Subject: Machine for welding sockets into tank shells

We supply equipment to makers of small storage tanks. They weld threaded sockets into thin steel shells by hand, and the seams vary. We want an automatic TIG machine that makes the whole circular seam in one pass, without filler. We expect to sell 60 a year.

The shells are 2 mm thick, 250 to 600 mm in bore, and weigh up to 30 kg. The hole lies up to 1,100 mm from the open end, in a spot pressed flat. Sockets have bores of 20 to 26 mm, outsides of 32 to 36 mm and heights of 15 to 30 mm. The operator slides the shell on by hand, so the work should sit 850 to 950 mm above the floor.

The socket must be centred on the hole and pressed down with 3,010 N. At that force the machine may spread by 4 mm at most. The seam needs at least 10 degrees of overlap and must be adjustable from 20 to 60 seconds. An emergency stop must leave the work clamped.

Power is 230 V single phase through a 32 A IEC 60309 inlet, 6 kW at most. Shop air is on hand at 6 bar. The machine stands in a dry, dusty welding shop. It may take 2.3 m by 0.75 m of floor with its doors shut, 2.5 m of height, and 350 kg.

Our small fabrication and machine shop will build it. There is no money for moulds or casting patterns, and the milling table takes pieces up to 800 mm long. Parts and labour should stay near €6,000 per machine.

## Design

**What the brief asks of the structure**

The worst load is 3,010 N of clamp force, 1,100 mm or more from the nearest place where a column can stand. A 30 kg shell adds 300 N on the lower side. The torch carries almost no load but must turn more than once round, with current, gas and ignition pulses.

**1. Reaching inside the shell: two arms on one column**

Something must support the shell from inside, so a lower arm is unavoidable. A portal over it would need two legs outside a 604 mm shell. With legs of 90 mm tube that is 784 mm, over the 750 mm allowed. A single column with a lower and an upper arm stays within the width.

Turning the shell under a fixed torch also loses. The shell surrounds the arm, and its end would sweep a radius of 1.1 m. The shell stands still and the torch goes round.

The weld axis is 1,265 mm ahead of the column. The die's face is at 903 mm. A 600 mm shell then hangs about 200 mm clear of the base tubes. Arm and die together fit in a circle of about 215 mm, so a 250 mm shell passes.

**2. Keeping the spread below 4 mm**

Both arms are 90 x 140 x 8 steel tube.

- Each bends FL³/3EI = 3,010 x 1,265³ / (3 x 210,000 x 8.4 million) = 1.15 mm.
- With a 4 mm wall it would be 2.1 mm each, which uses more than the whole allowance before the column moves.
- Stress at the column is 3,310 x 1,265 / 121,000 = 35 MPa, so stiffness sets the wall.

The arms run through the column's front wall to its back wall and are welded to both. The column is a 420 x 480 mm box of 5 mm plate. I estimate 1.6 mm per arm with the column included.

The base stops 295 mm short of the weld axis. A 300 N shell centred there tips with 89 N m, which the machine's weight balances with a lever of only 31 mm.

**3. A straight slide on a frame too big to mill**

The rails need machined seats, but the welded frame is far longer than 800 mm. The seats are therefore on a separate post, 436 mm long, shimmed plumb on the upper arm and held by five M8 screws and two dowels.

Two size 20 rails, 280 mm long, carry four blocks. The blocks span 167.5 mm and travel 105 mm, which leaves 7.5 mm of rail in all.

**4. Pressing on the axis**

Shop air is there already, and a cylinder is cheaper than a screw drive of the same force. A 63 mm bore gives only 1,870 N at 6 bar; 80 mm gives 3,016 N. The barrel has 300 mm of stroke, of which 105 mm is used.

Cylinder, spindle and plug share one axis, so the clamp force puts no net moment on the rails. It does bend the 11 mm carriage plate: 3,010 x 40.5 mm over the section beside the gear window is about 43 MPa. Dowels carry the force into and out of the plate.

A closed-centre valve and a pilot-operated check valve hold the head when the stop circuit drops the power.

**5. Centring socket and torch on one axis**

An alloy steel plug centres socket and hole in one step. A cone of 8 to 40 mm would cover all the bores, but in a socket its tip ends above the shell's hole or barely in it. The hole would have to be set first with the bare cone, and one of 26 mm would keep 0.8 mm of play each way.

So each socket size has its own plug, and a set for your sockets comes with the machine. The pilot is 0.2 mm thinner than the bore and 12 mm longer than the socket: it passes the 2 mm shell and enters the die by 10 mm. A 32 mm shoulder presses on the socket. The model has the plug for a bore of 26 mm and a height of 15 mm.

All plugs have the same 16 mm shank, so a slit steel chuck with one M6 screw holds them; a three-jaw chuck would add a range that nothing uses. The shank's end bears on the chuck's floor, which takes the clamp force. The chuck idles on the spindle's end on two sealed ball bearings, and a thrust bearing takes the clamp force. The plug stands with the work while the spindle turns.

The die floats 3 mm each way on a loose nut plate until the largest plug has been lowered into it and has centred it. Then it is screwed tight. Its bore is 26 mm wide and 12 mm deep, which leaves 2 mm under the pilot when a socket is clamped.

**6. Keeping 200 A out of the bearings**

The die's insert is copper, with a stem that reaches into the arm. The return cable is bolted to it there, so current crosses no painted joint. A phenolic plate and three insulating bushes separate chuck and spindle. The cables of head, valve and reed switches run inside the upper arm, away from the torch lead's ignition pulses.

**7. One turn and back**

Rotary joints for current and gas would let the torch turn endlessly, but they work against the €6,000 aim. A plain lead that winds up and is wound back does the job. The orbit is 190 degrees each way, 380 in all. A loose ring lets the hard stops act at 195 degrees, which a single fixed peg could not do beyond one turn.

The push block occupies the axis above the spindle, so the gearmotor stands beside it. Gears of 44 and 22 teeth, module 2, give 66 mm centres and leave 5.8 mm between motor and push block.

- Speed: 1,500 / 90 / 2 = 8.3 rpm.
- Torque available: 10 x 2 x 0.95 = 19 N m.
- Torque needed: about 3 N m, estimated from 20 N of lead drag at 100 mm plus friction.

Two 32005 taper roller bearings carry the spindle.

**8. Setting the torch**

The torch has hand settings for radius (60 mm), height (60 mm) and tilt (38 to 62 degrees), each locked by a screw. Motors here would cost money for a setting that changes only with the socket.

**Bought parts**

Cylinder, rails, bearings, gearmotor, torch, air parts and switchgear are bought. So is a portable 200 A inverter. It stands loose between six stops on the column and lifts off for repair once its cables are disconnected.

**Making, at 60 a year**

- Frame: sawn tube and laser-cut plate, MAG welded and painted. No patterns are needed.
- Post: laser cut; rail seats and top edge milled in one set-up.
- Shelf, bracket, deck, push block: sawn from bright flat, so mainly bores and threads need machining.
- Die, plugs, spindle, sleeve, coupling, stud: turned. Gears: turned, broached and hobbed.
- Carriage plate: laser cut, ground flat on both sides, drilled and tapped.
- Chuck: turned and milled from one bar, then slit lengthwise and part-way across under its flange, so that the screw can close it.
- Torch holder: collar, guide and clamp are aluminium, sawn or milled, and slit to clamp; slide and height bar are sawn from steel bar.
- Head box and cabinet: 1.5 mm sheet, laser cut, bent and powder coated.

**Assembly and service**

1. Weld base, column, arms and post seat; put the nut plate in before the arm is capped. Paint.
2. Fit post, shelf, die, return lead and rails.
3. Build the spindle on the bench and set its preload with the lock nut.
4. Join spindle, deck and push block to the carriage plate, then screw the plate to the rail blocks.
5. Fit the cylinder, then lower the motor with its pinion through the deck into mesh.
6. Close the head; add chuck, plug and torch holder.
7. Fit cabinet, inverter, air parts and cables. A 320 x 540 mm hatch gives access inside the column.
8. Lower the largest plug into the die, tighten the die, and test the stop circuit.

**Check against the brief**

- Shells of 250 to 600 mm, hole 1,100 mm in: met for room and reach (215 mm circle, 1,265 mm).
- Socket centred on the hole: met within 0.2 mm where the hole is as wide as the socket's bore, as the pilot has 0.1 mm of play each way in both. The brief gives no size for the hole; it has to be confirmed before the plugs are turned. Whether the pilot draws freely out of the hot socket is to be tested. The largest pilot must be expected to bind in the die: at full force each arm's end tilts by about 0.0017, column included. The plug works 527 mm below the upper arm's middle and the die's face lies 133 mm above the lower one's, so the plug moves 0.0017 x (527 - 133) = 0.7 mm forward of the die, where this pilot has 0.1 mm of play each way. Before release the die's bore must be opened to more than 25.8 + 2 x 0.7 = 27.2 mm, a setting plug that fills it must take over the centring of the die, and the fit must be tested at full force.
- Work height: met, 903 mm.
- Clamp force: to be tested; 3,016 N at 6 bar, less seal friction, plus the head's weight.
- Spread: estimated 3.2 mm for arms and column, to which post and shelf add a little; to be tested.
- Socket bores: met at 26 mm by the plug in the model, once the die's bore is opened; the plugs for the other sizes have yet to be drawn. Outsides: met, as 32 to 36 mm shifts the seam by 2 mm and the torch's radius can be set over 60 mm. Heights: met for travel, as the raised plug for a 30 mm socket ends at 981 mm and that socket's top lies at 935 mm. Torch reach: to be tested on the smallest socket, where the torch clamp comes close to the chuck.
- One pass without filler: provided for, with a single run of 380 degrees and no wire feed; whether socket and shell fuse soundly has to be shown by trial welds.
- Overlap: met, 20 degrees.
- Seam time: 380 degrees in 20 to 60 s needs 3.2 to 1.1 rpm, within the drive's range; evenness at the slow end to be tested.
- Work stays clamped after a stop: provided for by the valve's closed centre, which shuts the clamping air in; the check valve is on the rod side and only keeps the head from falling. Leakage to be tested; if the force fades, the cylinder's upper port needs a check valve too.
- Supply: 230 V and 32 A inlet met. Power: met, about 4,650 W at the inverter's full current. A 200 A TIG arc takes about 10 + 0.04 x 200 = 18 V, or 3,600 W; at an assumed 80% efficiency that draws 4,500 W, and the 120 W of the 24 V side draw 150 W. The inverter's 26 A x 230 V = 5,980 is volt-amperes, not watts. A 2 mm shell should need less; to be tested.
- Floor: met, about 2.05 m with the torch's sweep, by 0.64 m. Height: met, 2.20 m.
- Mass: estimated 295 kg; to be weighed.
- Milling table: met, the post is 436 mm long.
- Dust: the cabinet door has a gasket and the chuck's ball bearings are sealed, but the rails are open; to be tested.
- Cost: not costed; parts and labour must be priced against the €6,000 before release. The wound lead, air clamp, portable inverter and pattern-free frame serve it.

Weak spots: nothing guards the plug or screens the arc. A tinted screen round the torch must come down with the head and open for loading, with a switch that blocks the weld cycle while it is open; its clearance has to be worked out. Only the die carries the shell, so a long one needs a stand under its heavy end. One that adjusts to the shell's bore must come with each machine. It must lift from about 300 to 650 mm, where the undersides of 600 and 250 mm shells lie, and stand clear of the base; its form has to be worked out. The head descends only while the start button is held, until 4 mm above the work, but that occupies one hand and leaves the other free. The lower reed switch must be moved to suit the socket's height. A two-hand control (ISO 13851), held until the work is clamped, must replace the start button, as a switch set too high frees the hands early; how to sense the clamping has to be worked out.

These three needs are missed: the model that follows has no screen, stand or two-hand control. Its release waits for all three, which keep people unhurt, and for the die's wider bore and setting plug.

design.py (build123d, millimetres) builds the pieces and their assembly, and ends with product, the parts list, where each made piece names the folder of its shop programs. Its other words: bodies: what moves as one, the first standing still; joins: how the copies of a body hold; joints: a tree, each at 0 in the pose drawn; after: joints that move first; holds_by: the pair that keeps a setting, or hand, or load; stops: copies that meet at the end of a range; couples: gears, screws, belts and cables; followers: pushed along until they touch; cables: drawn only; order: each copy with the way it comes from, and how far; show: about six seconds of the product at work; pushed: stays until it is moved on; in_place: wound, tied or threaded where it sits; carries: the load of its use; yearly: how many are made in a year; spec: the ratings, loads, sizes and flows of such a product; turn: leaves its place by turning; aside: pushed off its place meanwhile; drives: what moves each axis; tools: tool points with their payload. Part 1 of 5:

FILE: design.py
"""C-frame TIG circular seam welder: a plug centres and clamps a socket on a tank shell, and a torch goes once round it."""
import math
from collections import namedtuple
from functools import cache

from build123d import *


UP, DOWN, RIGHT, LEFT, BACK, FRONT = (0, 0, 1), (0, 0, -1), (1, 0, 0), (-1, 0, 0), (0, 1, 0), (0, -1, 0)
SIDES = (-1, 1)
CUT = Mode.SUBTRACT
EDGE = 0.5  # lead-in chamfer of bores, spigots and shaft ends
SLIP, SNUG, TIGHT = 0.03, 0.01, 0.02  # off a spigot or shaft that slips in; the interference of a bearing ring at k5, and at m6 or N7
PITCH = {3: 0.5, 4: 0.7, 5: 0.8, 6: 1, 8: 1.25, 10: 1.5, 12: 1.75, 16: 2}  # ISO 261 coarse
CLEAR = {3: 3.4, 4: 4.5, 5: 5.5, 6: 6.6, 8: 9, 10: 11}  # ISO 273 medium
G18, G14, G38 = (9.73, 0.907), (13.16, 1.337), (16.66, 1.337)  # ISO 228 ports: major diameter, pitch
SHEET, SHEET_R = 1.5, 1.5  # covers and cabinet: thickness, inside bend radius
PLATE_BREAK, SHEET_BREAK = 0.5, 0.3  # ground at 45 degrees on the cut edges that a hand meets
BUTTON_HOLE = 22.3  # IEC 60947-5-1

Bore = namedtuple("Bore", "kind d depth along at through pitch")


def holes(kind, d, depth, along, spots, through=True, pitch=None):
    """Like holes: "drill", "tap", "ream", or "sink" with a flat floor."""
    return [Bore(kind, d, depth, tuple(along), tuple(at), through, pitch or PITCH.get(d)) for at in spots]


def polar(r, angle, z=0):
    return (r * math.cos(math.radians(angle)), r * math.sin(math.radians(angle)), z)


def bolt_circle(d, z):
    return [polar(d / 2, 45 + 90 * k, z) for k in range(4)]


def thirds(r, angle, z):
    return [polar(r, angle + 120 * k, z) for k in range(3)]


def corners(w, h, z, x=0, y=0):
    return [(x + i * w / 2, y + j * h / 2, z) for i in SIDES for j in SIDES]


def stepped(*rows, start=0, inside=False):
    """A turned profile as (diameter, z), from rows of (diameter, or a cone's two; z of its end). Square edges are broken."""
    ends = [d if isinstance(d, tuple) else (d, d) for d, _ in rows]
    way, points = -1 if inside else 1, []
    for k, ((d0, d1), (_, end)) in enumerate(zip(ends, rows)):
        first = d0 == d1 and (way * (d0 - ends[k - 1][1]) > 3 * EDGE if k else not (inside and start))
        last = d0 == d1 and (k == len(rows) - 1 or way * (d1 - ends[k + 1][0]) > 3 * EDGE)
        points += [(d0 - 2 * way * EDGE, start), (d0, start + EDGE)] if first else [(d0, start)]
        points += [(d1, end - EDGE), (d1 - 2 * way * EDGE, end)] if last else [(d1, end)]
        start = end
    return list(dict.fromkeys(points))


# ---- Frame: x across, y = 0 at the column's front
BASE_W, BASE_FRONT, BASE_BACK = 446, -970, 494
BASE_L = BASE_BACK - BASE_FRONT
TUBE_W, TUBE_H, TUBE_R = 50, 100, 6
TUBE_WALL = 4
CROSS_L, CROSS_Y = BASE_W - 2 * TUBE_W, 10
VENT = holes("drill", 6, TUBE_WALL, UP, [(0, 0, -TUBE_H / 2)])
COLUMN_W, COLUMN_D, COLUMN_H = 420, 480, 1400
WALL, WALL_R = 5, 6  # the column's walls and top, and their bend radius
UPPER_TOP = TUBE_H + COLUMN_H
COLUMN_TOP = UPPER_TOP + WALL
ARM_W, ARM_H, ARM_R, ARM_TOP = 90, 140, 10, 840
ARM_WALL, ARM_ROOT, ARM_GAP = 8, COLUMN_D - WALL, 0.5  # the arms run through the front wall to the back wall; at 6 bar each springs 1.6 mm with the column, at 35 MPa
THROAT, NOSE, CAP_T = 1265, 40, 5
LOWER_L = THROAT + NOSE
LOWER_Z, UPPER_Z = ARM_TOP - ARM_H / 2, UPPER_TOP - ARM_H / 2
HATCH_W, HATCH_H, HATCH_R, HATCH_Z, HATCH_LAP = 320, 540, 20, 1130, 24  # in the left side, within an arm's reach of every cable way
HATCH_SCREWS = [(i * (HATCH_W + HATCH_LAP) / 2, j * (HATCH_H + HATCH_LAP) / 2, 0) for i in (-1, 0, 1) for j in (-1, 0, 1) if i or j]
HATCH_TAPS = holes("tap", 6, WALL, UP, [(x, y + HATCH_Z - TUBE_H, 0) for x, y, _ in HATCH_SCREWS])
GROMMET_HOLE, WAY_D, TRIGGER_HOLE, DRAIN_D = 25, 40, 12, 16
TRIGGER_AT, DRAIN_AT, LOOM_AT = (127, 0, 1434), (0, 0, 200), (COLUMN_W / 2, 146, 1003)
RETURN_AT, INLET_AT, FEED_AT, WAY_Y = (-127, 0, 1434), (0, COLUMN_D, 400), (-100, COLUMN_D, 1420), 380
# Mains inlet, IEC 60309-2, 32 A, 2P + E, 6 h
INLET_SHROUD, INLET_BORE, INLET_DEEP, INLET_PCD, INLET_PINS, INLET_KEY = 57.3, 49.7, 46, 25, (6, 6, 8), (5, 3.4)  # pins L, N, PE
INLET_FLANGE, INLET_FLANGE_T, INLET_PITCH, INLET_CUT, INLET_BACK = 75, 5, 60, 52, 26
INLET_SCREWS = [(x, COLUMN_D, z) for x, z, _ in corners(INLET_PITCH, INLET_PITCH, 0, INLET_AT[0], INLET_AT[2])]

# ---- Die: it floats on the arm until the largest plug has centred it, and is then screwed tight
DIE_FLANGE, DIE_FLANGE_T, DIE_BODY, DIE_D, DIE_PCD = 90, 7, 68, 72, 79
DIE_BASE_H, DIE_TOP_H, INSERT_D, INSERT_H = 23, 25, 38, 15
DIE_SEAT, DIE_FLOAT, DIE_PILOT, DIE_PILOT_H, INSERT_SHANK, INSERT_BORE, INSERT_DEEP = 30, 3, 44, 14, 10, 26, 12
STEM_D, STEM_L, STEM_WAY, HAND_HOLE = 20, 80, 22, 50  # the copper insert reaches into the arm, where the return lead is bolted to it
DIE_FACE = ARM_TOP + DIE_BASE_H + DIE_TOP_H + INSERT_H
PAD_W, PAD_L, PAD_T, PAD_LAND, PAD_REBATE = 68, 70, 20, 48, 8  # a loose nut plate; its rebates clear tube corners of up to R12 inside (EN 10219)
DIE_BASE_OUT = stepped((DIE_FLANGE, DIE_FLANGE_T), (DIE_BODY, DIE_BASE_H), (DIE_PILOT - SLIP, DIE_BASE_H + DIE_PILOT_H))
DIE_BASE_IN = stepped((STEM_WAY, DIE_BASE_H + DIE_PILOT_H), inside=True)
DIE_BASE_HOLES = holes("drill", CLEAR[6], DIE_FLANGE_T, DOWN, bolt_circle(DIE_PCD, DIE_FLANGE_T))
DIE_TOP_OUT = stepped((DIE_D, DIE_TOP_H - 2), ((DIE_D, DIE_D - 4), DIE_TOP_H))
DIE_TOP_IN = stepped((DIE_PILOT, DIE_PILOT_H + 0.5), (DIE_SEAT, DIE_TOP_H), inside=True)
DIE_TOP_HOLES = holes("tap", 6, (DIE_D - DIE_PILOT) / 2 + 0.5, RIGHT, [(-DIE_D / 2, 0, DIE_PILOT_H / 2)])
DIE_TOP_HOLES += holes("tap", 6, (DIE_D - DIE_SEAT) / 2 + 0.5, FRONT, [(0, DIE_D / 2, DIE_TOP_H - INSERT_SHANK / 2 - 0.5)])  # the insert gets hot and wears: a set screw holds it
INSERT_OUT = stepped((STEM_D, -INSERT_SHANK), (DIE_SEAT - SLIP, 0), (INSERT_D, INSERT_H - 2), ((INSERT_D, INSERT_D - 4), INSERT_H), start=-STEM_L)
INSERT_HOLES = holes("sink", INSERT_BORE, INSERT_DEEP, DOWN, [(0, 0, INSERT_H)], through=False) + holes("tap", 8, 19, UP, [(0, 0, -STEM_L)], through=False)
PAD_HOLES = holes("drill", STEM_WAY, PAD_T, DOWN, [(0, 0, PAD_T)]) + holes("tap", 6, PAD_T - PAD_REBATE, DOWN, bolt_circle(DIE_PCD, PAD_T - PAD_REBATE))

# ---- Head: x and y from the spindle's axis, heights from the floor
BOX_W, BOX_FRONT, BOX_Z, BOX_H = 224, -65, 1315, 286
COVER_LIP, COVER_SCREW_Y, COVER_SCREW_Z = 17, -54, (27, 251)
SIDE_SCREW_Z, FLOOR_SCREW_Y, FLOOR_FLANGE, FLOOR_FLANGE_Y = 50, -39, 62, -48
BUTTON_X, BUTTON_Z = 76, (1503, 1443)
CARRIAGE_Y, CARRIAGE_T = 35, 11
CARRIAGE_W, CARRIAGE_H, CARRIAGE_BACK = BOX_W - 2 * SHEET, BOX_H - SHEET, CARRIAGE_Y + CARRIAGE_T
ROOF_SCREW_X, LEAD_AT, LEAD_OUT, CONTROL_AT = 95, (72, 12), (90, 18), (40, 12)
LEAD_GAP = 12  # from each grommet to the back edge: hood and floor come off, and the cables stay
LEAD_D, P_CLIP_W, P_CLIP_T, P_CLIP_REACH, LEAD_CLIP_Z = 10, 12, 1.2, 13, 1400  # the torch lead and its clips
P_CLIP_AXIS = LEAD_D / 2 + P_CLIP_T
HEAD_CABLE_D = 8
HOOD_SEAM = BOX_H - 20  # the left side is butt welded here and ground flush
CLINCH_HOLE = 5.4  # self-clinching nut M4

# Profile rail, size 20 (ISO 12090-1)
RAIL_L, RAIL_W, RAIL_H, RAIL_PITCH, RAIL_SINK, RAIL_X, RAIL_Z = 280, 20, 17.5, 60, 8.5, 65, 1485
BLOCK_L, BLOCK_STEEL, BLOCK_W, BLOCK_H, BLOCK_GAP, BLOCK_HOLES = 77.5, 50.5, 44, 30, 4.6, (32, 36)
BLOCK_Z = (1463, 1553)
RAIL_SCREWS = [k * RAIL_PITCH for k in range(-2, 3)]
POST_T, POST_STEP, POST_W, POST_NECK, POST_Z, POST_SHOULDER, POST_TOP = 20, 1, 170, 100, 1340, 1630, 1776
RAIL_SEAT = CARRIAGE_BACK + BLOCK_H
POST_BACK = RAIL_SEAT - POST_STEP + POST_T
# The post is machined on its own, and bolted to a seat on the arm's end, on shims that set it plumb
SEAT_T, SEAT_W, SEAT_NECK, SEAT_Z = 12, 110, 86, (1350, 1510, 1740)
UPPER_L = THROAT - POST_BACK - SEAT_T
POST_BOLTS = [(s * 26, z - POST_Z) for z in (1385, 1475) for s in SIDES] + [(0, 1590 - POST_Z)]
POST_DOWELS = [(0, z - POST_Z) for z in (1385, 1560)]
SHELF_BOLTS = [(s * x, POST_BACK - POST_T / 2) for x in (13, 38) for s in SIDES]
DOWEL, DOWEL_L, DOWEL_IN = 8, 20, 14  # ISO 2338: they carry the clamp force into and out of the carriage plate and the post
SMALL_DOWEL, SMALL_DOWEL_L = 6, 16
DOWEL_OUT = DOWEL_L - DOWEL_IN
SEAT_HOLES = holes("tap", 8, SEAT_T, DOWN, [(*at, SEAT_T) for at in POST_BOLTS]) + holes("ream", DOWEL - TIGHT, SEAT_T, DOWN, [(*at, SEAT_T) for at in POST_DOWELS])
POST_HOLES = holes("tap", 5, 13, DOWN, [(s * RAIL_X, RAIL_Z + z - POST_Z, POST_T - POST_STEP) for s in SIDES for z in RAIL_SCREWS], through=False)
POST_FIXINGS = holes("drill", CLEAR[8], POST_T, DOWN, [(*at, POST_T) for at in POST_BOLTS]) + holes("ream", DOWEL + TIGHT, POST_T, DOWN, [(*at, POST_T) for at in POST_DOWELS])
SHELF_TAPS = holes("tap", 10, 23, FRONT, [(x, POST_TOP - POST_Z, POST_BACK - y) for x, y in SHELF_BOLTS], through=False)
GUSSET_T, GUSSET_X, GUSSET = 10, 28, [(0, 12), (12, 0), (60, 0), (60, 95), (6, 225), (0, 225)]

# Tie-rod cylinder, bore 80, stroke 300
BORE, STROKE, BARREL, CAP, CAP_H, PISTON_H, TIE, TIE_D = 80, 300, 86, 90, 33, 34, 70, 9
ROD_D, ROD_THREAD, ROD_PITCH, ROD_THREAD_L, ROD_OUT, GLAND_D, GLAND_H, NUT_H = 25, 20, 1.5, 40, 25, 40, 18, 10
PISTON_SEALS, TIE_THREAD = (4, 25), 12
LIFT = 30  # left between piston and rear cap
CYLINDER_L = 2 * CAP_H + PISTON_H + STROKE
TIE_TAPS = holes("tap", 10, CAP_H, UP, corners(TIE, TIE, 0))
SHELF_W, SHELF_T = 105, 20
CYLINDER_Z = POST_TOP + SHELF_T
FLOAT = 1  # the cylinder can be shifted by this much, until its rod runs free with the rails
SHELF_HOLES = (holes("sink", GLAND_D + 2 * FLOAT, SHELF_T, DOWN, [(0, 0, SHELF_T)]) + holes("drill", 10 + 2 * FLOAT, SHELF_T, DOWN, corners(TIE, TIE, SHELF_T))
               + holes("drill", CLEAR[10], SHELF_T, DOWN, [(*at, SHELF_T) for at in SHELF_BOLTS]))
COUPLING_D, COUPLING_L, COUPLING_TAP = 32, 87, 34
COUPLING_Z = CYLINDER_Z - ROD_OUT - LIFT - NUT_H - COUPLING_L
COUPLING_OUT = stepped((COUPLING_D, COUPLING_L))
COUPLING_HOLES = [h for way, z in ((UP, 0), (DOWN, COUPLING_L)) for h in holes("tap", ROD_THREAD, COUPLING_TAP, way, [(0, 0, z)], pitch=ROD_PITCH)]
PUSH_W, PUSH_FRONT, PUSH_H, PUSH_Z = 35, -20, 60, 1530
STUD_D, STUD_BODY, STUD_TOP = 26, 42, 85
STUD_THREAD, STUD_FOOT, STUD_FLATS, STUD_FLAT_Z = 16, 24, 22, (6, 20)
STUD_OUT = stepped(((13, STUD_THREAD), 1.5 - STUD_FOOT), (STUD_THREAD, 0), (STUD_D, STUD_BODY), (ROD_THREAD, STUD_TOP - 1.5), ((ROD_THREAD, 17), STUD_TOP), start=-STUD_FOOT)
STUD_RELIEFS = [(13, -4, 0), (17.7, STUD_BODY, STUD_BODY + 3)]
PUSH_TAPS = holes("tap", 10, 17, FRONT, [(0, CARRIAGE_Y, z) for z in (12, PUSH_H - 12)], through=False)
PUSH_PINS = holes("ream", DOWEL - TIGHT, DOWEL_IN, FRONT, [(0, CARRIAGE_Y, PUSH_H / 2)], through=False)
CABLE_CLIP_AT = (PUSH_W / 2, CONTROL_AT[1], 18)  # a clip on the block's side keeps the head cable's pull off the terminal strip
CABLE_CLIP_TAP = holes("tap", 5, 8, LEFT, [Vector(CABLE_CLIP_AT) - (0, P_CLIP_REACH, 0)], through=False)
PUSH_HOLES = holes("tap", STUD_THREAD, 28, DOWN, [(0, 0, PUSH_H)], through=False) + PUSH_TAPS + PUSH_PINS + CABLE_CLIP_TAP

# Spindle, in two taper roller bearings 32005 (ISO 355), back to back
TAPER_BORE, TAPER_OD, TAPER_T, TAPER_CUP = 25, 47, 15, 11.5
TAPER_ANGLE, TAPER_LEAN, TAPER_APEX, TAPER_REACH, TAPER_ROLLERS = 16, 14, -65.2, 74.4, 19
SLEEVE_D, SLEEVE_Z = 60, 1258
SLEEVE_L, SLEEVE_FLANGE, SLEEVE_FLANGE_T, SLEEVE_PCD, SLEEVE_FLAT, SLEEVE_WAIST = 108, 88, 12, 74, 34, 41
LOWER_BEARING_Z, UPPER_BEARING_Z, SEAL_W = 1268, 1349, 7
BRACKET_W, BRACKET_FRONT, BRACKET_T, BRACKET_Z = 130, -45, 30, 1334
FLANGE_TOP = BRACKET_Z - SLEEVE_Z
SLEEVE_OUT = stepped((SLEEVE_D, FLANGE_TOP - SLEEVE_FLANGE_T), (SLEEVE_FLANGE, FLANGE_TOP), (SLEEVE_D - SLIP, SLEEVE_L))
SLEEVE_IN = stepped((TAPER_OD - TIGHT, LOWER_BEARING_Z + TAPER_T - SLEEVE_Z), (SLEEVE_WAIST, UPPER_BEARING_Z - SLEEVE_Z), (TAPER_OD - TIGHT, SLEEVE_L), inside=True)
SLEEVE_HOLES = holes("tap", 6, SLEEVE_FLANGE_T, DOWN, bolt_circle(SLEEVE_PCD, FLANGE_TOP))
BRACKET_TAPS = holes("tap", 10, 17, FRONT, [(s * 43, CARRIAGE_Y, BRACKET_T / 2) for s in SIDES], through=False)
BRACKET_PINS = holes("ream", DOWEL - TIGHT, DOWEL_IN, FRONT, [(s * (BRACKET_W / 2 - DOWEL), CARRIAGE_Y, BRACKET_T / 2) for s in SIDES], through=False)
BRACKET_HOLES = holes("ream", SLEEVE_D, BRACKET_T, DOWN, [(0, 0, BRACKET_T)]) + holes("drill", CLEAR[6], BRACKET_T, DOWN, bolt_circle(SLEEVE_PCD, BRACKET_T)) + BRACKET_TAPS + BRACKET_PINS

# Orbit drive: 1500 rpm / 90 / 2 = 8.3 rpm
MODULE, GEAR_TEETH, PINION_TEETH, BACKLASH, FACE = 2, 44, 22, 0.08, 20
GEAR_BORE, GEAR_L, GEAR_HUB, GEAR_NOSE, PINION_HUB, PINION_L = 22, 34, 58, 32, 30, 33
GEAR_KEY, PINION_KEY, KEY_L = (6, 3.5, 2.8), (5, 3, 2.3), 20  # DIN 6885: width, depth in the shaft, in the hub
GEAR_Z = UPPER_BEARING_Z + TAPER_T
TEETH_Z = GEAR_Z + GEAR_L - FACE
CENTRES, MESH = MODULE * (GEAR_TEETH + PINION_TEETH) / 2, 193
KEY_TURN = MESH - 3 * 360 / GEAR_TEETH
MOTOR_X, MOTOR_Y, _ = polar(CENTRES, MESH)
MOTOR_FRAME, MOTOR_PCD, MOTOR_PILOT, GEARHEAD_H, MOTOR_D, MOTOR_H, ENCODER_H = 90, 104, 50, 60, 82, 100, 16
MOTOR_SHAFT, MOTOR_SHAFT_L, PINION_KEY_Z = 15, 38, 13
DECK_X, DECK_FRONT, DECK_T, DECK_EYE = (-109, 51), -60, 12, 36
MOTOR_Z = TEETH_Z + MOTOR_SHAFT_L
DECK_Z = MOTOR_Z - DECK_T
# The flag on the gear passes each switch once in the whole travel. Past either end it pushes the tab of a loose ring against a pin in the deck, so the lead is never wound further
ORBIT, OVERRUN = 190, 5
FLAG_R, FLAG_HEAD, FLAG_ANGLE, SWITCH_L, SWITCH_ORBIT = 28, 8.5, 140, 40, 115
SWITCH_ANGLES = [FLAG_ANGLE - s * SWITCH_ORBIT for s in SIDES]
RING_BORE, RING_D, RING_T, TAB_W, TAB_R, ORBIT_PIN_R = 32.3, 43, 5, 10, 41, 37
FLAG_TO_TAB, TAB_TO_PIN = (math.degrees(math.asin((TAB_W + d) / 2 / r)) for d, r in ((FLAG_HEAD, FLAG_R), (SMALL_DOWEL, ORBIT_PIN_R)))
GEAR_OUT = stepped((GEAR_NOSE, 3), (GEAR_HUB, GEAR_L - FACE), (MODULE * (GEAR_TEETH + 2), GEAR_L))
GEAR_IN = stepped((GEAR_BORE, GEAR_L), inside=True)
GEAR_HOLES = holes("tap", 5, 12, DOWN, [polar(FLAG_R, FLAG_ANGLE - KEY_TURN, GEAR_L)], through=False)
PINION_OUT = stepped((MODULE * (PINION_TEETH + 2), FACE + 1), (PINION_HUB, PINION_L))
PINION_IN = stepped((MOTOR_SHAFT, PINION_L), inside=True)
PINION_HOLES = holes("tap", 5, (PINION_HUB - MOTOR_SHAFT) / 2 + 0.5, FRONT, [(0, PINION_HUB / 2, PINION_L - 6)])
DECK_TAPS = holes("tap", 6, 11, FRONT, [(x, CARRIAGE_Y, DECK_T / 2) for x in (-88, -42, 40)], through=False)
DECK_PINS = holes("ream", SMALL_DOWEL - TIGHT, SMALL_DOWEL_L - DOWEL_OUT, FRONT, [(x, CARRIAGE_Y, DECK_T / 2) for x in (-65, 20)], through=False)  # they set the gears' centres
ORBIT_PINS = holes("ream", SMALL_DOWEL - TIGHT, DECK_T, DOWN, [polar(ORBIT_PIN_R, FLAG_ANGLE + 180 + s * (ORBIT + OVERRUN - 180 + FLAG_TO_TAB + TAB_TO_PIN), DECK_T) for s in SIDES])
MOTOR_TAPS = holes("tap", 6, DECK_T, DOWN, [(MOTOR_X + x, MOTOR_Y + y, z) for x, y, z in bolt_circle(MOTOR_PCD, DECK_T)])
DECK_HOLES = (holes("ream", MOTOR_PILOT, DECK_T, DOWN, [(MOTOR_X, MOTOR_Y, DECK_T)]) + holes("sink", DECK_EYE, DECK_T, DOWN, [(0, 0, DECK_T)]) + MOTOR_TAPS
              + holes("tap", 8, DECK_T, DOWN, [polar(FLAG_R, a, DECK_T) for a in SWITCH_ANGLES], pitch=1) + DECK_TAPS + DECK_PINS + ORBIT_PINS)

# Carriage plate: x across, y up from its lower edge, z from its back
GEAR_WINDOW, STRIP_AT, STRIP_L, STRIP_SCREWS, STRIP_WAYS = (72, 28), (32, 1500 - BOX_Z), 110, 94, 12
# With the head down the gear's window lies open under the post: a guard shuts it, with a spigot in the window and a relief for the teeth
GUARD_W, GUARD_H, GUARD_T, GUARD_SPIGOT, GUARD_PLAY, WINDOW_Y = 102, 30, 3, 2, 0.8, TEETH_Z + FACE / 2 - BOX_Z
GUARD_FLOOR, GUARD_RELIEF = 2, (36, 24, 4)  # width, height and corner radius
GUARD_SCREWS = [(s * 43, 0, 0) for s in SIDES]
BRACKET_BOLTS = [(h.at[0], z + h.at[2] - BOX_Z, CARRIAGE_T) for taps, z in ((BRACKET_TAPS, BRACKET_Z), (PUSH_TAPS, PUSH_Z)) for h in taps]
DOWELS_AT = [(h.at[0], z + h.at[2] - BOX_Z, CARRIAGE_T) for pins, z in ((BRACKET_PINS, BRACKET_Z), (PUSH_PINS, PUSH_Z)) for h in pins]
DECK_BOLTS, DECK_DOWELS = ([(h.at[0], DECK_Z + h.at[2] - BOX_Z, CARRIAGE_T) for h in bores] for bores in (DECK_TAPS, DECK_PINS))
BLOCK_BOLTS, BLOCK_SINK = [p for s in SIDES for z in BLOCK_Z for p in corners(*BLOCK_HOLES, CARRIAGE_T, s * RAIL_X, z - BOX_Z)], 6
STRIP_BOLTS = [(STRIP_AT[0], STRIP_AT[1] + s * STRIP_SCREWS / 2, CARRIAGE_T) for s in SIDES]
HOOD_TAPS = ([h for s in SIDES for h in holes("tap", 4, 8, (-s, 0, 0), [(s * CARRIAGE_W / 2, SIDE_SCREW_Z, CARRIAGE_T / 2)], through=False)]
             + holes("tap", 4, 8, FRONT, [(s * ROOF_SCREW_X, CARRIAGE_H, CARRIAGE_T / 2) for s in SIDES], through=False))
CARRIAGE_HOLES = (holes("drill", CLEAR[10], CARRIAGE_T, DOWN, BRACKET_BOLTS) + holes("drill", CLEAR[6], CARRIAGE_T, DOWN, DECK_BOLTS) + holes("drill", CLEAR[5], CARRIAGE_T, DOWN, BLOCK_BOLTS)
                  + holes("sink", 10, BLOCK_SINK, DOWN, BLOCK_BOLTS, through=False) + holes("tap", 3, CARRIAGE_T, DOWN, STRIP_BOLTS)
                  + holes("tap", 5, CARRIAGE_T, DOWN, [(LEAD_OUT[0] + P_CLIP_REACH, LEAD_CLIP_Z - BOX_Z, CARRIAGE_T)])
                  + holes("tap", 4, CARRIAGE_T, DOWN, [(x, WINDOW_Y, CARRIAGE_T) for x, _, _ in GUARD_SCREWS])
                  + holes("ream", DOWEL + TIGHT, DOWEL_OUT + 1, DOWN, DOWELS_AT, through=False) + holes("ream", SMALL_DOWEL + TIGHT, DOWEL_OUT + 1, DOWN, DECK_DOWELS, through=False))

# A slit chuck holds the plug. Its carrier idles on the spindle's end, on two sealed bearings 6004-2RS (ISO 15) and under a thrust bearing 51104 (ISO 104).
# A laminate plate and bushes round the three screws keep welding current and heat out of the bearings; the plate also shuts their grease in.
CHUCK_D, CHUCK_H, CHUCK_Z, CHUCK_TURN, CARRIER_FLANGE, CARRIER_D, CARRIER_H, BARRIER_T = 72, 48, 1010, -54, 8, 50, 44, 4
CHUCK_X, CHUCK_W, CHUCK_GRIP, CHUCK_CROSS = (-22, 18), 30, 34, 6  # the grip under its flange; the cross slit ends at this x
CHUCK_PINCH = (-15, -CHUCK_W / 2, CHUCK_GRIP / 2)
CHUCK_RECESS, CHUCK_RECESS_H, CHUCK_PCD = 50, 3, 60
PLUG_Z, PLUG_NOSE, PLUG_NOSE_H, PLUG_D, PLUG_H, PLUG_RIM_D, PLUG_RIM = 966, 18, 6, 25.8, 27, 32, 32  # for a socket of bore 26 and height 15; the pilot is 12 longer than the socket
PLUG_SHANK, PLUG_L, PLUG_FILLET = 16, 78, 1
ARBOR, BALL_OD, BALL_W, BALL_RING, THRUST_OD, THRUST_H = 20, 42, 12, 27, 35, 10
CARRIER_LIP, CLIP_T, CLIP_GROOVE, SUPPORT_T, THRUST_RECESS = 3, 1.2, 19, 2, 2.5
BUSH_D, BUSH_L, BUSH_FLANGE, BUSH_FLANGE_T, CARRIER_SINK = 5.5, 6, 8, 1, 5
END_PLAY = 0.3  # the outer rings can slide this far, so that only the thrust bearing takes the clamp force
SHAFT_D, SHAFT_COLLAR, SHAFT_COLLAR_Z = 24, 32, 1249
SHAFT_Z, SHAFT_L, SHAFT_THREAD, SHAFT_PITCH = 1068, 340, 20, 1
BARRIER_Z = CHUCK_Z + CHUCK_H
CARRIER_Z = BARRIER_Z + BARRIER_T
ARBOR_TOP = CARRIER_Z + CARRIER_H - CARRIER_LIP
CLIP_Z = ARBOR_TOP - 2 * BALL_W - CLIP_T
THRUST_Z = CLIP_Z - SUPPORT_T - THRUST_H
THRUST_SEAT = round(THRUST_Z - BARRIER_Z, 1)
PLUG_OUT = stepped(((PLUG_NOSE, PLUG_D), PLUG_NOSE_H), (PLUG_D, PLUG_H), (PLUG_RIM_D, PLUG_RIM), ((PLUG_SHANK + 2 * PLUG_FILLET, PLUG_SHANK), PLUG_RIM + PLUG_FILLET), (PLUG_SHANK, PLUG_L))
CHUCK_HOLES = (holes("tap", 4, 10, DOWN, thirds(CHUCK_PCD / 2, 0, CHUCK_H), through=False) + holes("sink", CHUCK_RECESS, CHUCK_RECESS_H, DOWN, [(0, 0, CHUCK_H)], through=False)
               + holes("sink", PLUG_SHANK + SLIP, CHUCK_GRIP, UP, [(0, 0, 0)], through=False)
               + holes("drill", CLEAR[6], CHUCK_W / 2, BACK, [CHUCK_PINCH], through=False) + holes("tap", 6, CHUCK_W, BACK, [CHUCK_PINCH]))
BARRIER_OUT = stepped((CHUCK_RECESS - SLIP, 0), (CHUCK_D, BARRIER_T), (BALL_OD - SLIP, THRUST_SEAT + THRUST_RECESS), start=EDGE - CHUCK_RECESS_H)
BARRIER_SEAT = holes("sink", THRUST_OD - 2 * TIGHT, THRUST_RECESS, DOWN, [(0, 0, THRUST_SEAT + THRUST_RECESS)], through=False)
BARRIER_HOLES = holes("drill", BUSH_D + 0.1, BARRIER_T, DOWN, thirds(CHUCK_PCD / 2, 0, BARRIER_T))
CARRIER_OUT = stepped((CHUCK_D, CARRIER_FLANGE), (CARRIER_D, CARRIER_H))
CARRIER_IN = stepped((BALL_OD, CARRIER_H - CARRIER_LIP + END_PLAY), (BALL_RING + 3, CARRIER_H), inside=True)
CARRIER_HOLES = (holes("drill", BUSH_D + 0.1, CARRIER_FLANGE, DOWN, thirds(CHUCK_PCD / 2, 0, CARRIER_FLANGE))
                 + holes("sink", BUSH_FLANGE + 0.5, CARRIER_SINK, DOWN, thirds(CHUCK_PCD / 2, 0, CARRIER_FLANGE), through=False))
GEAR_SEAT_END = GEAR_Z + GEAR_L - 2 - SHAFT_Z
SPINDLE_OUT = stepped((ARBOR + SNUG, ARBOR_TOP - SHAFT_Z), (SHAFT_D - SLIP, SHAFT_COLLAR_Z - SHAFT_Z), (SHAFT_COLLAR, LOWER_BEARING_Z - SHAFT_Z), (TAPER_BORE + TIGHT, LOWER_BEARING_Z + TAPER_T - SHAFT_Z),
                      ((TAPER_BORE + TIGHT, TAPER_BORE + SNUG), LOWER_BEARING_Z + TAPER_T + 3 - SHAFT_Z), (TAPER_BORE + SNUG, GEAR_Z - 1 - SHAFT_Z), (GEAR_BORE - SLIP, GEAR_SEAT_END),
                      (SHAFT_THREAD, SHAFT_L - 1), ((SHAFT_THREAD, SHAFT_THREAD - 2), SHAFT_L))
ARBOR_GROOVES = [(CLIP_GROOVE, CLIP_Z - SHAFT_Z - 0.1, CLIP_Z - SHAFT_Z + CLIP_T)]  # DIN 471
SPINDLE_RELIEFS = [(18.4, GEAR_SEAT_END, GEAR_SEAT_END + 2)]
SPINDLE_KEY_Z = GEAR_Z + GEAR_L / 2 - 1 - SHAFT_Z
DROP = PLUG_Z - DIE_FACE + INSERT_DEEP  # until the plug lands in the bare die
# Each reed switch lies on the barrel, and is closed within 5 of its place in the stroke. The lower one is set for a socket 15 high, and is slid up for a taller one
REED_AT, REED_T, REED_W, REED_L, REED_ASIDE = (LIFT, 1 - DROP), 6, 8, 22, -13
REED_X, REED_Y, _ = Vector(polar((BARREL + REED_T) / 2, REED_ASIDE)) - (TIE / math.sqrt(2), 0, 0)
TRAVEL_STOP, OVERTRAVEL = (40, 25, 20), 4  # with the die out, the push block's lower screw lands on it before a block leaves its rail
TRAVEL_STOP_Z = round(PUSH_Z + PUSH_TAPS[0].at[2] - 8 - DROP - OVERTRAVEL)

# ---- Torch holder: x outward along the torch's radius, y across it
TORCH_TURN, BAR_LEAN, HANDLE_LEAN, TORCH_ANGLE = 60, 22, 7, 48
PIVOT_X, PIVOT_Z = 62, 1056
COLLAR_X, COLLAR_Y, COLLAR_H, COLLAR_Z, COLLAR_PINCH, SLIT = (-34, 20), (-18, 27), 35, 1116, -24, 2
SLIDE_Y, SLIDE_T, SLIDE_H, SLIDE_X, SLIDE_SCREW, SLOT_W = 24, 8, 25, (-74, 28), -13, 6.4
RADIUS_RANGE, HEIGHT_RANGE, TILT_RANGE = (-5, 55), (-5, 55), (-10, 14)
SLIDE_Z = COLLAR_Z + COLLAR_H / 2
GUIDE_X, GUIDE_Y, GUIDE_S, GUIDE_L, GUIDE_PINCH, GUIDE_SCREWS = (-19, 33), (-14, 21), 76, 42, (26, 29), [(-13, 7), (-13, 18)]
GUIDE_HINGE, GUIDE_SINK, GUIDE_PLAY = 4, 5.5, 0.1  # the slit runs on past the bar, so that the knob closes it
PLUNGER_D, PLUNGER_L, PLUNGER_BALL, PLUNGER_STROKE, PLUNGER_GAP, PLUNGER_Z = 12, 22, 8, 2.5, 0.5, 14  # its ball drags on the bar with 50 N, so the torch stays when the knob is loose
BAR_W, BAR_FOOT, BAR_TOP, BAR_STOP_HEAD = 16, -22, 178, 7
BAR_Y = SLIDE_Y + SLIDE_T - GUIDE_Y[0]
# An arm on the collar carries the lead's loop in two clips
LEAD_ARM_T, LEAD_ARM_W, LEAD_ARM_Y, LEAD_ARM_CRANK, LEAD_ARM_SCREWS = 3, 18, (3, 92), 69, (9, 20)
LOOP_X, LOOP_Z = 20, (1140, 1075)
LEAD_ARM_X, LEAD_ARM_Z = COLLAR_X[0] + LEAD_ARM_W / 2, COLLAR_Z + COLLAR_H
LEAD_ARM_TAPS = holes("tap", 5, LEAD_ARM_T, FRONT, [(LOOP_X, LEAD_ARM_Y[1], z + s * P_CLIP_REACH - LEAD_ARM_Z) for s, z in zip(SIDES, LOOP_Z)])
STOP_R, STOP_PIN, STOP_HOLE = 12, 5, 10  # a pin in a wide hole ends the tilt
HANDLE_D, INSULATOR_D, CLAMP_D, CLAMP_H, CLAMP_EAR, CLAMP_EAR_W, CLAMP_PINCH = 22, 27, 36, 34, -30, 16, -23
CLAMP_BACK = BAR_Y - BAR_W / 2
PIN_X, PIN_Z, _ = polar(STOP_R, 270 + BAR_LEAN - HANDLE_LEAN + sum(TILT_RANGE) / 2)
COLLAR_HOLES = (holes("ream", SHAFT_D, COLLAR_H, DOWN, [(0, 0, COLLAR_H)]) + holes("drill", CLEAR[6], -COLLAR_Y[0], BACK, [(COLLAR_PINCH, COLLAR_Y[0], COLLAR_H / 2)], through=False)
                + holes("tap", 6, 32, BACK, [(COLLAR_PINCH, COLLAR_Y[0], COLLAR_H / 2)], through=False) + holes("tap", 6, 12, FRONT, [(SLIDE_SCREW, SLIDE_Y, COLLAR_H / 2)], through=False)
                + holes("tap", 4, 9, DOWN, [(LEAD_ARM_X, y, COLLAR_H) for y in LEAD_ARM_SCREWS], through=False))
GUIDE_HOLES = (holes("tap", 5, 9, BACK, [(x, GUIDE_Y[0], z) for x, z in GUIDE_SCREWS], through=False) + holes("tap", PLUNGER_D, GUIDE_Y[1] - BAR_W / 2, FRONT, [(0, GUIDE_Y[1], PLUNGER_Z)])
               + holes("drill", CLEAR[6], -GUIDE_Y[0], BACK, [(GUIDE_PINCH[0], GUIDE_Y[0], GUIDE_PINCH[1])], through=False)
               + holes("tap", 6, 28, BACK, [(GUIDE_PINCH[0], GUIDE_Y[0], GUIDE_PINCH[1])], through=False))
ON_BAR = Pos(PIVOT_X, BAR_Y, PIVOT_Z) * Rot(0, -BAR_LEAN, 0)
GUIDE_BOLTS = [(p.X, p.Z - SLIDE_Z, SLIDE_T) for p in ((ON_BAR * Pos(x, 0, GUIDE_S + z)).position for x, z in GUIDE_SCREWS)]
SLIDE_HOLES = holes("drill", CLEAR[5], SLIDE_T, DOWN, GUIDE_BOLTS) + holes("sink", 9.5, GUIDE_SINK, DOWN, GUIDE_BOLTS, through=False)
SLOT_ENDS = (SLIDE_SCREW - RADIUS_RANGE[1] + (SLOT_W - 6) / 2, SLIDE_SCREW - RADIUS_RANGE[0] - (SLOT_W - 6) / 2)
BAR_STOPS = holes("tap", 4, 8, FRONT, [(0, BAR_W / 2, GUIDE_S + GUIDE_L / 2 - s * (GUIDE_L + BAR_STOP_HEAD) / 2 - end) for s, end in zip(SIDES, HEIGHT_RANGE)], through=False)
BAR_HOLES = holes("ream", 6.1, BAR_W, FRONT, [(0, BAR_W / 2, 0)]) + holes("drill", STOP_HOLE, BAR_W, FRONT, [(0, BAR_W / 2, -STOP_R)]) + BAR_STOPS
CLAMP_HOLES = (holes("ream", INSULATOR_D, CLAMP_H, DOWN, [(0, 0, CLAMP_H / 2)]) + holes("tap", 6, 11, FRONT, [(0, CLAMP_BACK, 0)], through=False)
               + holes("ream", STOP_PIN - TIGHT, 8, FRONT, [(PIN_X, CLAMP_BACK, PIN_Z)], through=False)
               + holes("drill", CLEAR[5], CLAMP_EAR_W / 2, LEFT, [(CLAMP_EAR_W / 2, CLAMP_PINCH, 0)], through=False) + holes("tap", 5, CLAMP_EAR_W, LEFT, [(CLAMP_EAR_W / 2, CLAMP_PINCH, 0)]))
INSULATOR_OUT = stepped((INSULATOR_D - SLIP, CLAMP_H), (INSULATOR_D + 4, CLAMP_H + 3))
INSULATOR_IN = stepped((HANDLE_D, CLAMP_H + 3), inside=True)
HANDLE_Z, TORCH_HEAD = (-24, 70), (15, -78)  # along the handle from the clamp's middle; the head's middle
CUP_D, CUP_Z, GASKET_Z, BACK_CAP_Z, ELECTRODE_D, ELECTRODE_Z = 18, -58, (-19, -10), 96, 2.4, -65  # along the head

# ---- Inverter, duct and air parts
INVERTER_W, INVERTER_L, INVERTER_H, INVERTER_FEET, INVERTER_AT = 174, 460, 294, 12, (-4, 12, COLUMN_TOP)
INVERTER_FACE = [(20, INVERTER_FEET), (4, 78), (0, 192), (18, INVERTER_H)]  # the front's side view: y, z
GRILLE_TOP, DIAL, DIAL_Z = 190, (154, 64), 253
BEZEL_Y, SOCKET_X, SOCKET_Z = 30, (-58, -20, 20, 58), 48  # return, gas, torch, trigger
STOP_T, STOP_W, STOP_H, STOP_FOOT, STOP_SCREW, STOP_Y = 3, 30, 30, 32, 21, (70, 400)
END_STOP_X, END_STOP_Y, CORD_GRIP_AT = -65, (24, INVERTER_AT[1] + INVERTER_L + STOP_T + 0.5), (50, INVERTER_L, 200)  # the end stops have their feet under the inverter
STOP_AT = [(INVERTER_AT[0] + s * (INVERTER_W / 2 + 0.5), y, 90 - 90 * s) for s in SIDES for y in STOP_Y] + [(END_STOP_X, y, -90 * s) for s, y in zip(SIDES, END_STOP_Y)]
EARTH_AT = (192, 210)
EARTH_WAY = (132, 210, COLUMN_TOP)
TOP_HOLES = holes("tap", 6, WALL, DOWN, [Vector(x, y) + polar(STOP_SCREW, angle, WALL) for x, y, angle in STOP_AT])
DUCT_W, DUCT_H, DUCT_WALL, DUCT_Y, DUCT_PITCH = 40, 44, 1.5, (-1010, -70), 14
DUCT_SCREWS, ARM_EXIT, VALVE_WAY = (-960, -560, -200), (18, -1062), (-345, 1476)  # the control cables run inside the upper arm, and leave by its top and its side
DUCT_SLOT = 12  # oblong holes in its floor take up the scatter of the threads, and let the PVC grow when warm
LUG_W, LUG_H, LUG_Y, LUG_HOLE, LUG_HOLE_Z = 46, 54, -1020, 32, 24
VALVE_AT, VALVE_BODY, VALVE_SCREWS, VALVE_OUTLET, VALVE_EXHAUST = (-378, 1422), (35, 66, 22), [(12, -11), (12, 11)], 11, 20
AIR_AT, AIR_PITCH, AIR_BLOCK, AIR_OUT, AIR_SCREWS = (-198, 1456), 56, 42, 36, [(0, -25), (0, 25)]
CLIP_AT, CLIP_TUBES, AIR_TUBE = (-735, 1446), (-22, -12), 8
PILOT_TUBE = 4
TUBE_TIE_AT = (45, -1146, 1680)
LOWER_HOLES = (holes("drill", STEM_WAY + 2 * DIE_FLOAT, ARM_WALL, DOWN, [(0, -THROAT, ARM_H / 2)]) + holes("drill", 6 + 2 * DIE_FLOAT, ARM_WALL, DOWN, [(x, y - THROAT, z) for x, y, z in bolt_circle(DIE_PCD, ARM_H / 2)])
               + holes("drill", HAND_HOLE, ARM_WALL, UP, [(0, -THROAT, -ARM_H / 2)]) + holes("drill", WAY_D, ARM_WALL, DOWN, [(0, WAY_Y, ARM_H / 2)]))
UPPER_HOLES = (holes("drill", GROMMET_HOLE, ARM_WALL, DOWN, [(*ARM_EXIT, ARM_H / 2)]) + holes("tap", 4, ARM_WALL, DOWN, [(0, y, ARM_H / 2) for y in DUCT_SCREWS])
               + holes("drill", WAY_D, ARM_WALL, UP, [(0, WAY_Y, -ARM_H / 2)]) + holes("drill", TRIGGER_HOLE, ARM_WALL, LEFT, [(ARM_W / 2, VALVE_WAY[0], VALVE_WAY[1] - UPPER_Z)])
               + holes("tap", 4, ARM_WALL, LEFT, [(ARM_W / 2, y + i, z + j - UPPER_Z) for (y, z), screws in ((VALVE_AT, VALVE_SCREWS), (AIR_AT, AIR_SCREWS), (CLIP_AT, [(0, 0)])) for i, j in screws]))

# ---- Cabinet: x toward the machine's back, y up, z out from the column's side
CABINET_W, CABINET_H, CABINET_D, CABINET_AT, DOOR_GAP, DOOR_D = 320, 376, 158, (180, 1282), 2, 17
DOOR_FACE = CABINET_D + DOOR_GAP + DOOR_D
KNOB_AT, SELECTORS_AT, LEGEND, LATCH_AT, LATCH_CUT = (-24, 98), [(-56, 62), (25, 62)], (30, (-16, 29), 1), (98, -6), (20, 72)
LATCH_AXIS, HINGE_IN, HINGE_Y, DOOR_SWING = 25, 8, (-130, 110), 112
# A frame in the box's mouth forms a gutter round a rim, on which the door's gasket closes. A return on the door's lower lip hooks under the rim, so the shut door cannot be lifted
GUTTER_Z, RIM_W, RIM_H, GASKET_W, GASKET_T, GASKET_SQUEEZE, DOOR_RETURN = 148, 270, 354, 8, 6, 2, 10
RIM_TOP = DOOR_FACE - SHEET - GASKET_T + GASKET_SQUEEZE
CAM_T, CAM_L, CAM_Z = 2.5, 42, GUTTER_Z - SHEET - DOOR_FACE
CABINET_SCREWS, PANEL_SCREWS = corners(244, 336, 0), corners(240, 290, 0)
GLANDS_AT, GLAND_HOLE = [(-100, 75), (-60, 75), (-85, 125), (-45, 125)], 20.4
GLAND_BORE, SIGNAL_D, GLAND_WAYS = 13, 4, bolt_circle(7, 0)  # the four thin cables share a gland with a four-hole insert
EXIT_WAYS = {HEAD_CABLE_D: 4, SIGNAL_D: -5}  # the grommet in the upper arm's top grips the head and reed cables, so far off its middle
PANEL_W, PANEL_H, PANEL_T, SPACER_H, SPACER_D = 264, 330, 2, 12, 7.1
CABINET_STUD_AT, DOOR_STUD_AT = (110, 90), (-100, -110)  # earth studs on its floor and in its door
DIN_L, DIN_Y, DIN_SCREWS = 250, 70, (-116, 116)  # top-hat rail 35 x 7.5 (EN 60715)
BREAKER_X, CONTACTOR_X, TERMINALS_X, SUPPLY_X = -88, -44, 18, 82
BOARD_W, BOARD_H, BOARD_T, BOARD_AT, STANDOFF_H, STANDOFF_D = 170, 100, 1.6, (0, -70), 10, 4.2
BOARD_SCREWS = [(i * (BOARD_W / 2 - 5), j * (BOARD_H / 2 - 5), 0) for i in (-1, 0, 1) for j in SIDES]
BOARD_PLUGS = {"door": (-54, 1), "contactor": (-22, 1), "supply": (62, 1), "valve": (-64, -1), "trigger": (-42, -1), "reeds": (-17, -1), "head": (40, -1)}  # x, upper or lower edge
COLUMN_HOLES = (holes("tap", 5, WALL, LEFT, [(COLUMN_W / 2, CABINET_AT[0] + x, CABINET_AT[1] + y - TUBE_H) for x, y, _ in CABINET_SCREWS])
                + holes("tap", 4, WALL, FRONT, [(x, y, z - TUBE_H) for x, y, z in INLET_SCREWS]))


# ---- Features that many pieces share; each works on the part that is being built
def block(x, y, z, mode=Mode.ADD):
    """A box between pairs of limits; a single number is a width about the middle."""
    spans = [s if isinstance(s, tuple) else (-s / 2, s / 2) for s in (x, y, z)]
    with Locations(tuple(sum(s) / 2 for s in spans)):
        Box(*(abs(b - a) for a, b in spans), mode=mode)


def rods(d, length, along, spots, mode=Mode.ADD):
    with Locations(*[Plane(at, z_dir=along) for at in spots]):
        Cylinder(d / 2, length, align=(Align.CENTER, Align.CENTER, Align.MIN), mode=mode)


def disc(d, z0, z1, mode=Mode.ADD):
    rods(d, z1 - z0, UP, [(0, 0, z0)], mode)


def hexagon(flats, z0, z1, mode=Mode.ADD):
    with BuildSketch(Plane.XY.offset(z0)) as section:
        RegularPolygon(flats / 2, 6, major_radius=False)
    extrude(section.sketch, z1 - z0, mode=mode)


def turn(outside, inside=None, grooves=(), mode=Mode.ADD):
    """Revolves a profile of (diameter, z) about z. Grooves are (diameter, from, to)."""
    back = inside[::-1] if inside else [(0, outside[-1][1]), (0, outside[0][1])]
    with BuildSketch(Plane.XZ) as half:
        Polygon(*[(d / 2, z) for d, z in outside + back], align=None)
        for d, z0, z1 in grooves:
            with Locations((d / 2, z0)):
                Rectangle(d, z1 - z0, align=(Align.MIN, Align.MIN), mode=CUT)
    revolve(half.sketch, Axis.Z, mode=mode)


def drilled(hole):
    """Diameter and depth of a hole's drilling; a blind one runs on under a tap or reamer."""
    if hole.kind == "tap":
        return round(hole.d - hole.pitch + 0.01, 1), hole.depth + 3 * hole.pitch * (not hole.through)
    if hole.kind == "ream":
        return round(hole.d - 0.2, 1), hole.depth + (not hole.through)
    return hole.d, hole.depth


def drill(bores):
    tools = []
    for hole in bores:
        r, (core, deep) = hole.d / 2, drilled(hole)
        side = [(r + EDGE, 0), (r, EDGE)] if hole.kind == "ream" else [(r, 0)]
        side += [(r, hole.depth)]
        if not hole.through and hole.kind != "sink":
            side += [(core / 2, hole.depth), (core / 2, deep), (0, deep + core / 2 * math.tan(math.radians(20)))]  # a 140 degree point
        with BuildPart(mode=Mode.PRIVATE) as tool:
            with BuildSketch(Plane.XZ):
                Polygon(*dict.fromkeys([(0, 0), *side, (0, side[-1][1])]), align=None)
            revolve(axis=Axis.Z)
        tools.append(Plane(hole.at, z_dir=hole.along) * tool.part)
    add(tools, mode=CUT)


def fold(plane, path, span, t=SHEET, r=SHEET_R):
    """Sheet bent square along a path, which is its outside and turns left, between two offsets of the plane."""
    ways = [(Vector(b) - Vector(a)).normalized() for a, b in zip(path, path[1:])]
    inward = [Vector(0, 0), *(Vector(-w.Y, w.X) * t for w in ways), Vector(0, 0)]
    inner = [Vector(p) + a + b for p, a, b in zip(path, inward, inward[1:])]
    with BuildSketch(plane.offset(span[0])) as section:
        Polygon(*path, *inner[::-1], align=None)
        for side, radius in ((path, r + t), (inner, r)):
            fillet([section.vertices().sort_by_distance(corner)[0] for corner in side[1:-1]], radius)
    extrude(section.sketch, span[1] - span[0], dir=plane.z_dir)


def prism(plane, points, span, mode=Mode.ADD):
    with BuildSketch(plane.offset(span[0])) as outline:
        Polygon(*points, align=None)
    extrude(outline.sketch, span[1] - span[0], dir=plane.z_dir, mode=mode)


def rounded(w, h, r, z0, z1):
    with BuildSketch(Plane.XY.offset(z0)) as outline:
        RectangleRounded(w, h, r)
    extrude(outline.sketch, z1 - z0)


def box_tube(w, h, wall, r, y0, y1):
    with BuildSketch(Plane.XZ.offset(-y1)) as section:
        RectangleRounded(w, h, r)
        RectangleRounded(w - 2 * wall, h - 2 * wall, r - wall, mode=CUT)
    extrude(section.sketch, y1 - y0)


def key_seat(shaft, key, z):
    with BuildSketch(Plane.YZ.offset(shaft / 2 - key[1])) as seat:
        with Locations((0, z)):
            SlotOverall(KEY_L, key[0], rotation=90)
    extrude(seat.sketch, key[0], mode=CUT)

def cut_teeth(count, z0, z1):
    """Involute gaps of 20 degrees, with a tooth on +x."""
    pitch = MODULE * count / 2
    base, root, past = pitch * math.cos(math.radians(20)), pitch - 1.25 * MODULE, pitch + 1.1 * MODULE
    involute = lambda r: math.degrees(math.tan(math.acos(base / r)) - math.acos(base / r))
    half = lambda r: 90 / count + math.degrees(BACKLASH / 2 / pitch) - involute(pitch) + involute(max(r, base))
    low = max(base, root)
    radii = [low + (past - low) * k / 5 for k in range(6)]
    with BuildSketch() as gap:
        with BuildLine():
            for s in SIDES:
                Spline(*[polar(r, s * half(r)) for r in radii])
                if root < base:
                    Line(polar(root, s * half(root)), polar(base, s * half(base)))
            for r in (root, past):
                ThreePointArc(polar(r, -half(r)), polar(r, 0), polar(r, half(r)))
        make_face()
    with BuildSketch(Plane.XY.offset(z0)) as gaps:
        with PolarLocations(0, count, 180 / count):
            add(gap.sketch)
    extrude(gaps.sketch, z1 - z0, dir=UP, mode=CUT)


# ---- Frame
def base_tube(length):
    """Mitred at both ends; the long side is at +x."""
    with BuildPart() as tube:
        box_tube(TUBE_W, TUBE_H, TUBE_WALL, TUBE_R, -length / 2, length / 2)
        for s in SIDES:
            split(bisect_by=Plane((0, s * (length - TUBE_W) / 2, 0), z_dir=(1, -s, 0)))
        drill(VENT)
    return tube.part


def make_base_rail():
    return base_tube(BASE_L)


def make_base_end():
    return base_tube(BASE_W)


def make_cross_tube():
    with BuildPart() as tube:
        box_tube(TUBE_W, TUBE_H, TUBE_WALL, TUBE_R, -CROSS_L / 2, CROSS_L / 2)
        drill(VENT)
    return tube.part


def make_column_shell():
    """Front, right side and back in one plate; the arms pass a window and a notch in the front."""
    w, across, high = COLUMN_W / 2, ARM_W + 2 * ARM_GAP, ARM_H + 2 * ARM_GAP
    ways = [(TRIGGER_HOLE, BACK, TRIGGER_AT), (DRAIN_D, BACK, DRAIN_AT), (GROMMET_HOLE, BACK, RETURN_AT), (WAY_D, LEFT, LOOM_AT), (INLET_CUT, FRONT, INLET_AT), (GROMMET_HOLE, FRONT, FEED_AT)]
    with BuildPart() as shell:
        fold(Plane.XY, [(-w, 0), (w, 0), (w, COLUMN_D), (-w, COLUMN_D)], (0, COLUMN_H), WALL, WALL_R)
        cut_edges = shell.edges().filter_by(Axis.Z).group_by(Axis.X)[0].sort_by(Axis.Y)
        chamfer([cut_edges[0], cut_edges[-1]], PLATE_BREAK)
        with BuildSketch(Plane.XZ):
            with Locations((0, LOWER_Z - TUBE_H), (0, UPPER_Z - TUBE_H), (0, COLUMN_H)):
                RectangleRounded(across, high, ARM_R + ARM_GAP)
        extrude(amount=-WALL, mode=CUT)
        for d, along, (x, y, z) in ways:
            rods(d, WALL, along, [(x, y, z - TUBE_H)], CUT)
        drill(COLUMN_HOLES)
    return shell.part


def make_column_side():
    with BuildPart() as side:
        with BuildSketch():
            Rectangle(COLUMN_D - 2 * WALL, COLUMN_H, align=(Align.CENTER, Align.MIN))
            with Locations((0, HATCH_Z - TUBE_H)):
                RectangleRounded(HATCH_W, HATCH_H, HATCH_R, mode=CUT)
        extrude(amount=WALL)
        drill(HATCH_TAPS)
    return side.part


def make_hatch_cover():
    with BuildPart() as cover:
        rounded(HATCH_W + 2 * HATCH_LAP, HATCH_H + 2 * HATCH_LAP, HATCH_LAP / 2, 0, SHEET)
        chamfer(cover.edges().group_by(Axis.Z)[-1], SHEET_BREAK)
        rods(CLEAR[6], SHEET, UP, HATCH_SCREWS, CUT)
    return cover.part


def make_column_top():
    with BuildPart() as top:
        block(COLUMN_W, (0, COLUMN_D), (0, WALL))
        fillet(top.edges().filter_by(Axis.Z).group_by(Axis.X)[-1], WALL + WALL_R)
        chamfer(top.edges().group_by(Axis.Z)[-1], PLATE_BREAK)
        rods(TRIGGER_HOLE, WALL, UP, [(*EARTH_WAY[:2], 0)], CUT)
        drill(TOP_HOLES)
    return top.part


def make_lower_arm():
    with BuildPart() as arm:
        box_tube(ARM_W, ARM_H, ARM_WALL, ARM_R, -LOWER_L, ARM_ROOT)
        drill(LOWER_HOLES)
        chamfer(arm.edges().filter_by(GeomType.CIRCLE).sort_by(Axis.Z)[0], PLATE_BREAK)  # the hand hole
    return arm.part


def make_upper_arm():
    with BuildPart() as arm:
        box_tube(ARM_W, ARM_H, ARM_WALL, ARM_R, -UPPER_L, ARM_ROOT)
        drill(UPPER_HOLES)
    return arm.part


def make_arm_cap():
    with BuildPart() as cap:
        rounded(ARM_W, ARM_H, ARM_R, 0, CAP_T)
        chamfer(cap.edges().group_by(Axis.Z)[-1], PLATE_BREAK)
    return cap.part


def make_die_pad():
    with BuildPart() as pad:
        block(PAD_W, PAD_L, (0, PAD_T - PAD_REBATE))
        block(PAD_LAND, PAD_L, (0, PAD_T))
        drill(PAD_HOLES)
    return pad.part


def post_seat_blank():
    foot, shoulder, top = (z - POST_Z for z in SEAT_Z)
    with BuildPart() as blank:
        block(SEAT_W, (foot, shoulder), (0, SEAT_T))
        block(SEAT_NECK, (foot, top), (0, SEAT_T))
        fillet(blank.edges().filter_by(Axis.Z), 4)
    return blank.part


def make_post_seat():
    with BuildPart() as seat:
        add(post_seat_blank())
        chamfer(seat.edges().filter_by(Plane.XY), PLATE_BREAK)
        drill(SEAT_HOLES)
    return seat.part


def post_blank():
    with BuildPart() as blank:
        with BuildSketch() as outline:
            Rectangle(POST_W, POST_SHOULDER - POST_Z, align=(Align.CENTER, Align.MIN))
            Rectangle(POST_NECK, POST_TOP - POST_Z, align=(Align.CENTER, Align.MIN))
            fillet(outline.vertices().group_by(Axis.Y)[1], 4)
        extrude(amount=POST_T)
    return blank.part


def make_post():
    """Wide below for the rails, which lie against the shoulders of two milled seats."""
    with BuildPart() as post:
        add(post_blank())
        for s in SIDES:
            block((s * (RAIL_X - RAIL_W / 2), s * POST_W), (0, POST_SHOULDER - POST_Z), (POST_T - POST_STEP, POST_T), CUT)
        flanks = post.edges().filter_by(Axis.Y).filter_by(lambda edge: round(2 * abs(edge.center().X)) in (POST_W, POST_NECK))
        foot, *_, top = (edges.sort_by(Axis.Z) for edges in post.edges().filter_by(Axis.X).group_by(Axis.Y))
        chamfer([*flanks, foot[0], foot[-1], top[0]], PLATE_BREAK)
        drill(POST_HOLES + POST_FIXINGS + SHELF_TAPS)
    return post.part


def gusset_blank():
    with BuildPart() as blank:
        prism(Plane.XY, GUSSET, (0, GUSSET_T))
    return blank.part


def make_gusset():
    with BuildPart() as gusset:
        add(gusset_blank())
        relief = GUSSET[0][1]
        chamfer(gusset.edges().filter_by(Plane.XY).filter_by(lambda edge: min(edge.center().X, edge.center().Y) > relief), PLATE_BREAK)
    return gusset.part


def make_travel_stop():
    w, out, h = TRAVEL_STOP
    with BuildPart() as stop:
        block(w, (-out, 0), (-h, 0))
    return stop.part


def make_shelf():
    with BuildPart() as shelf:
        block(SHELF_W, (-SHELF_W / 2, POST_BACK), (0, SHELF_T))
        chamfer(shelf.edges().filter_by(Plane.XY), PLATE_BREAK)
        drill(SHELF_HOLES)
    return shelf.part


def make_duct_lug():
    with BuildPart() as lug:
        block(LUG_W, (0, LUG_H), (0, WALL))
        fillet(lug.edges().filter_by(Axis.Z).group_by(Axis.Y)[-1], 3)
        rods(LUG_HOLE, WALL, UP, [(0, LUG_HOLE_Z, 0)], CUT)
    return lug.part
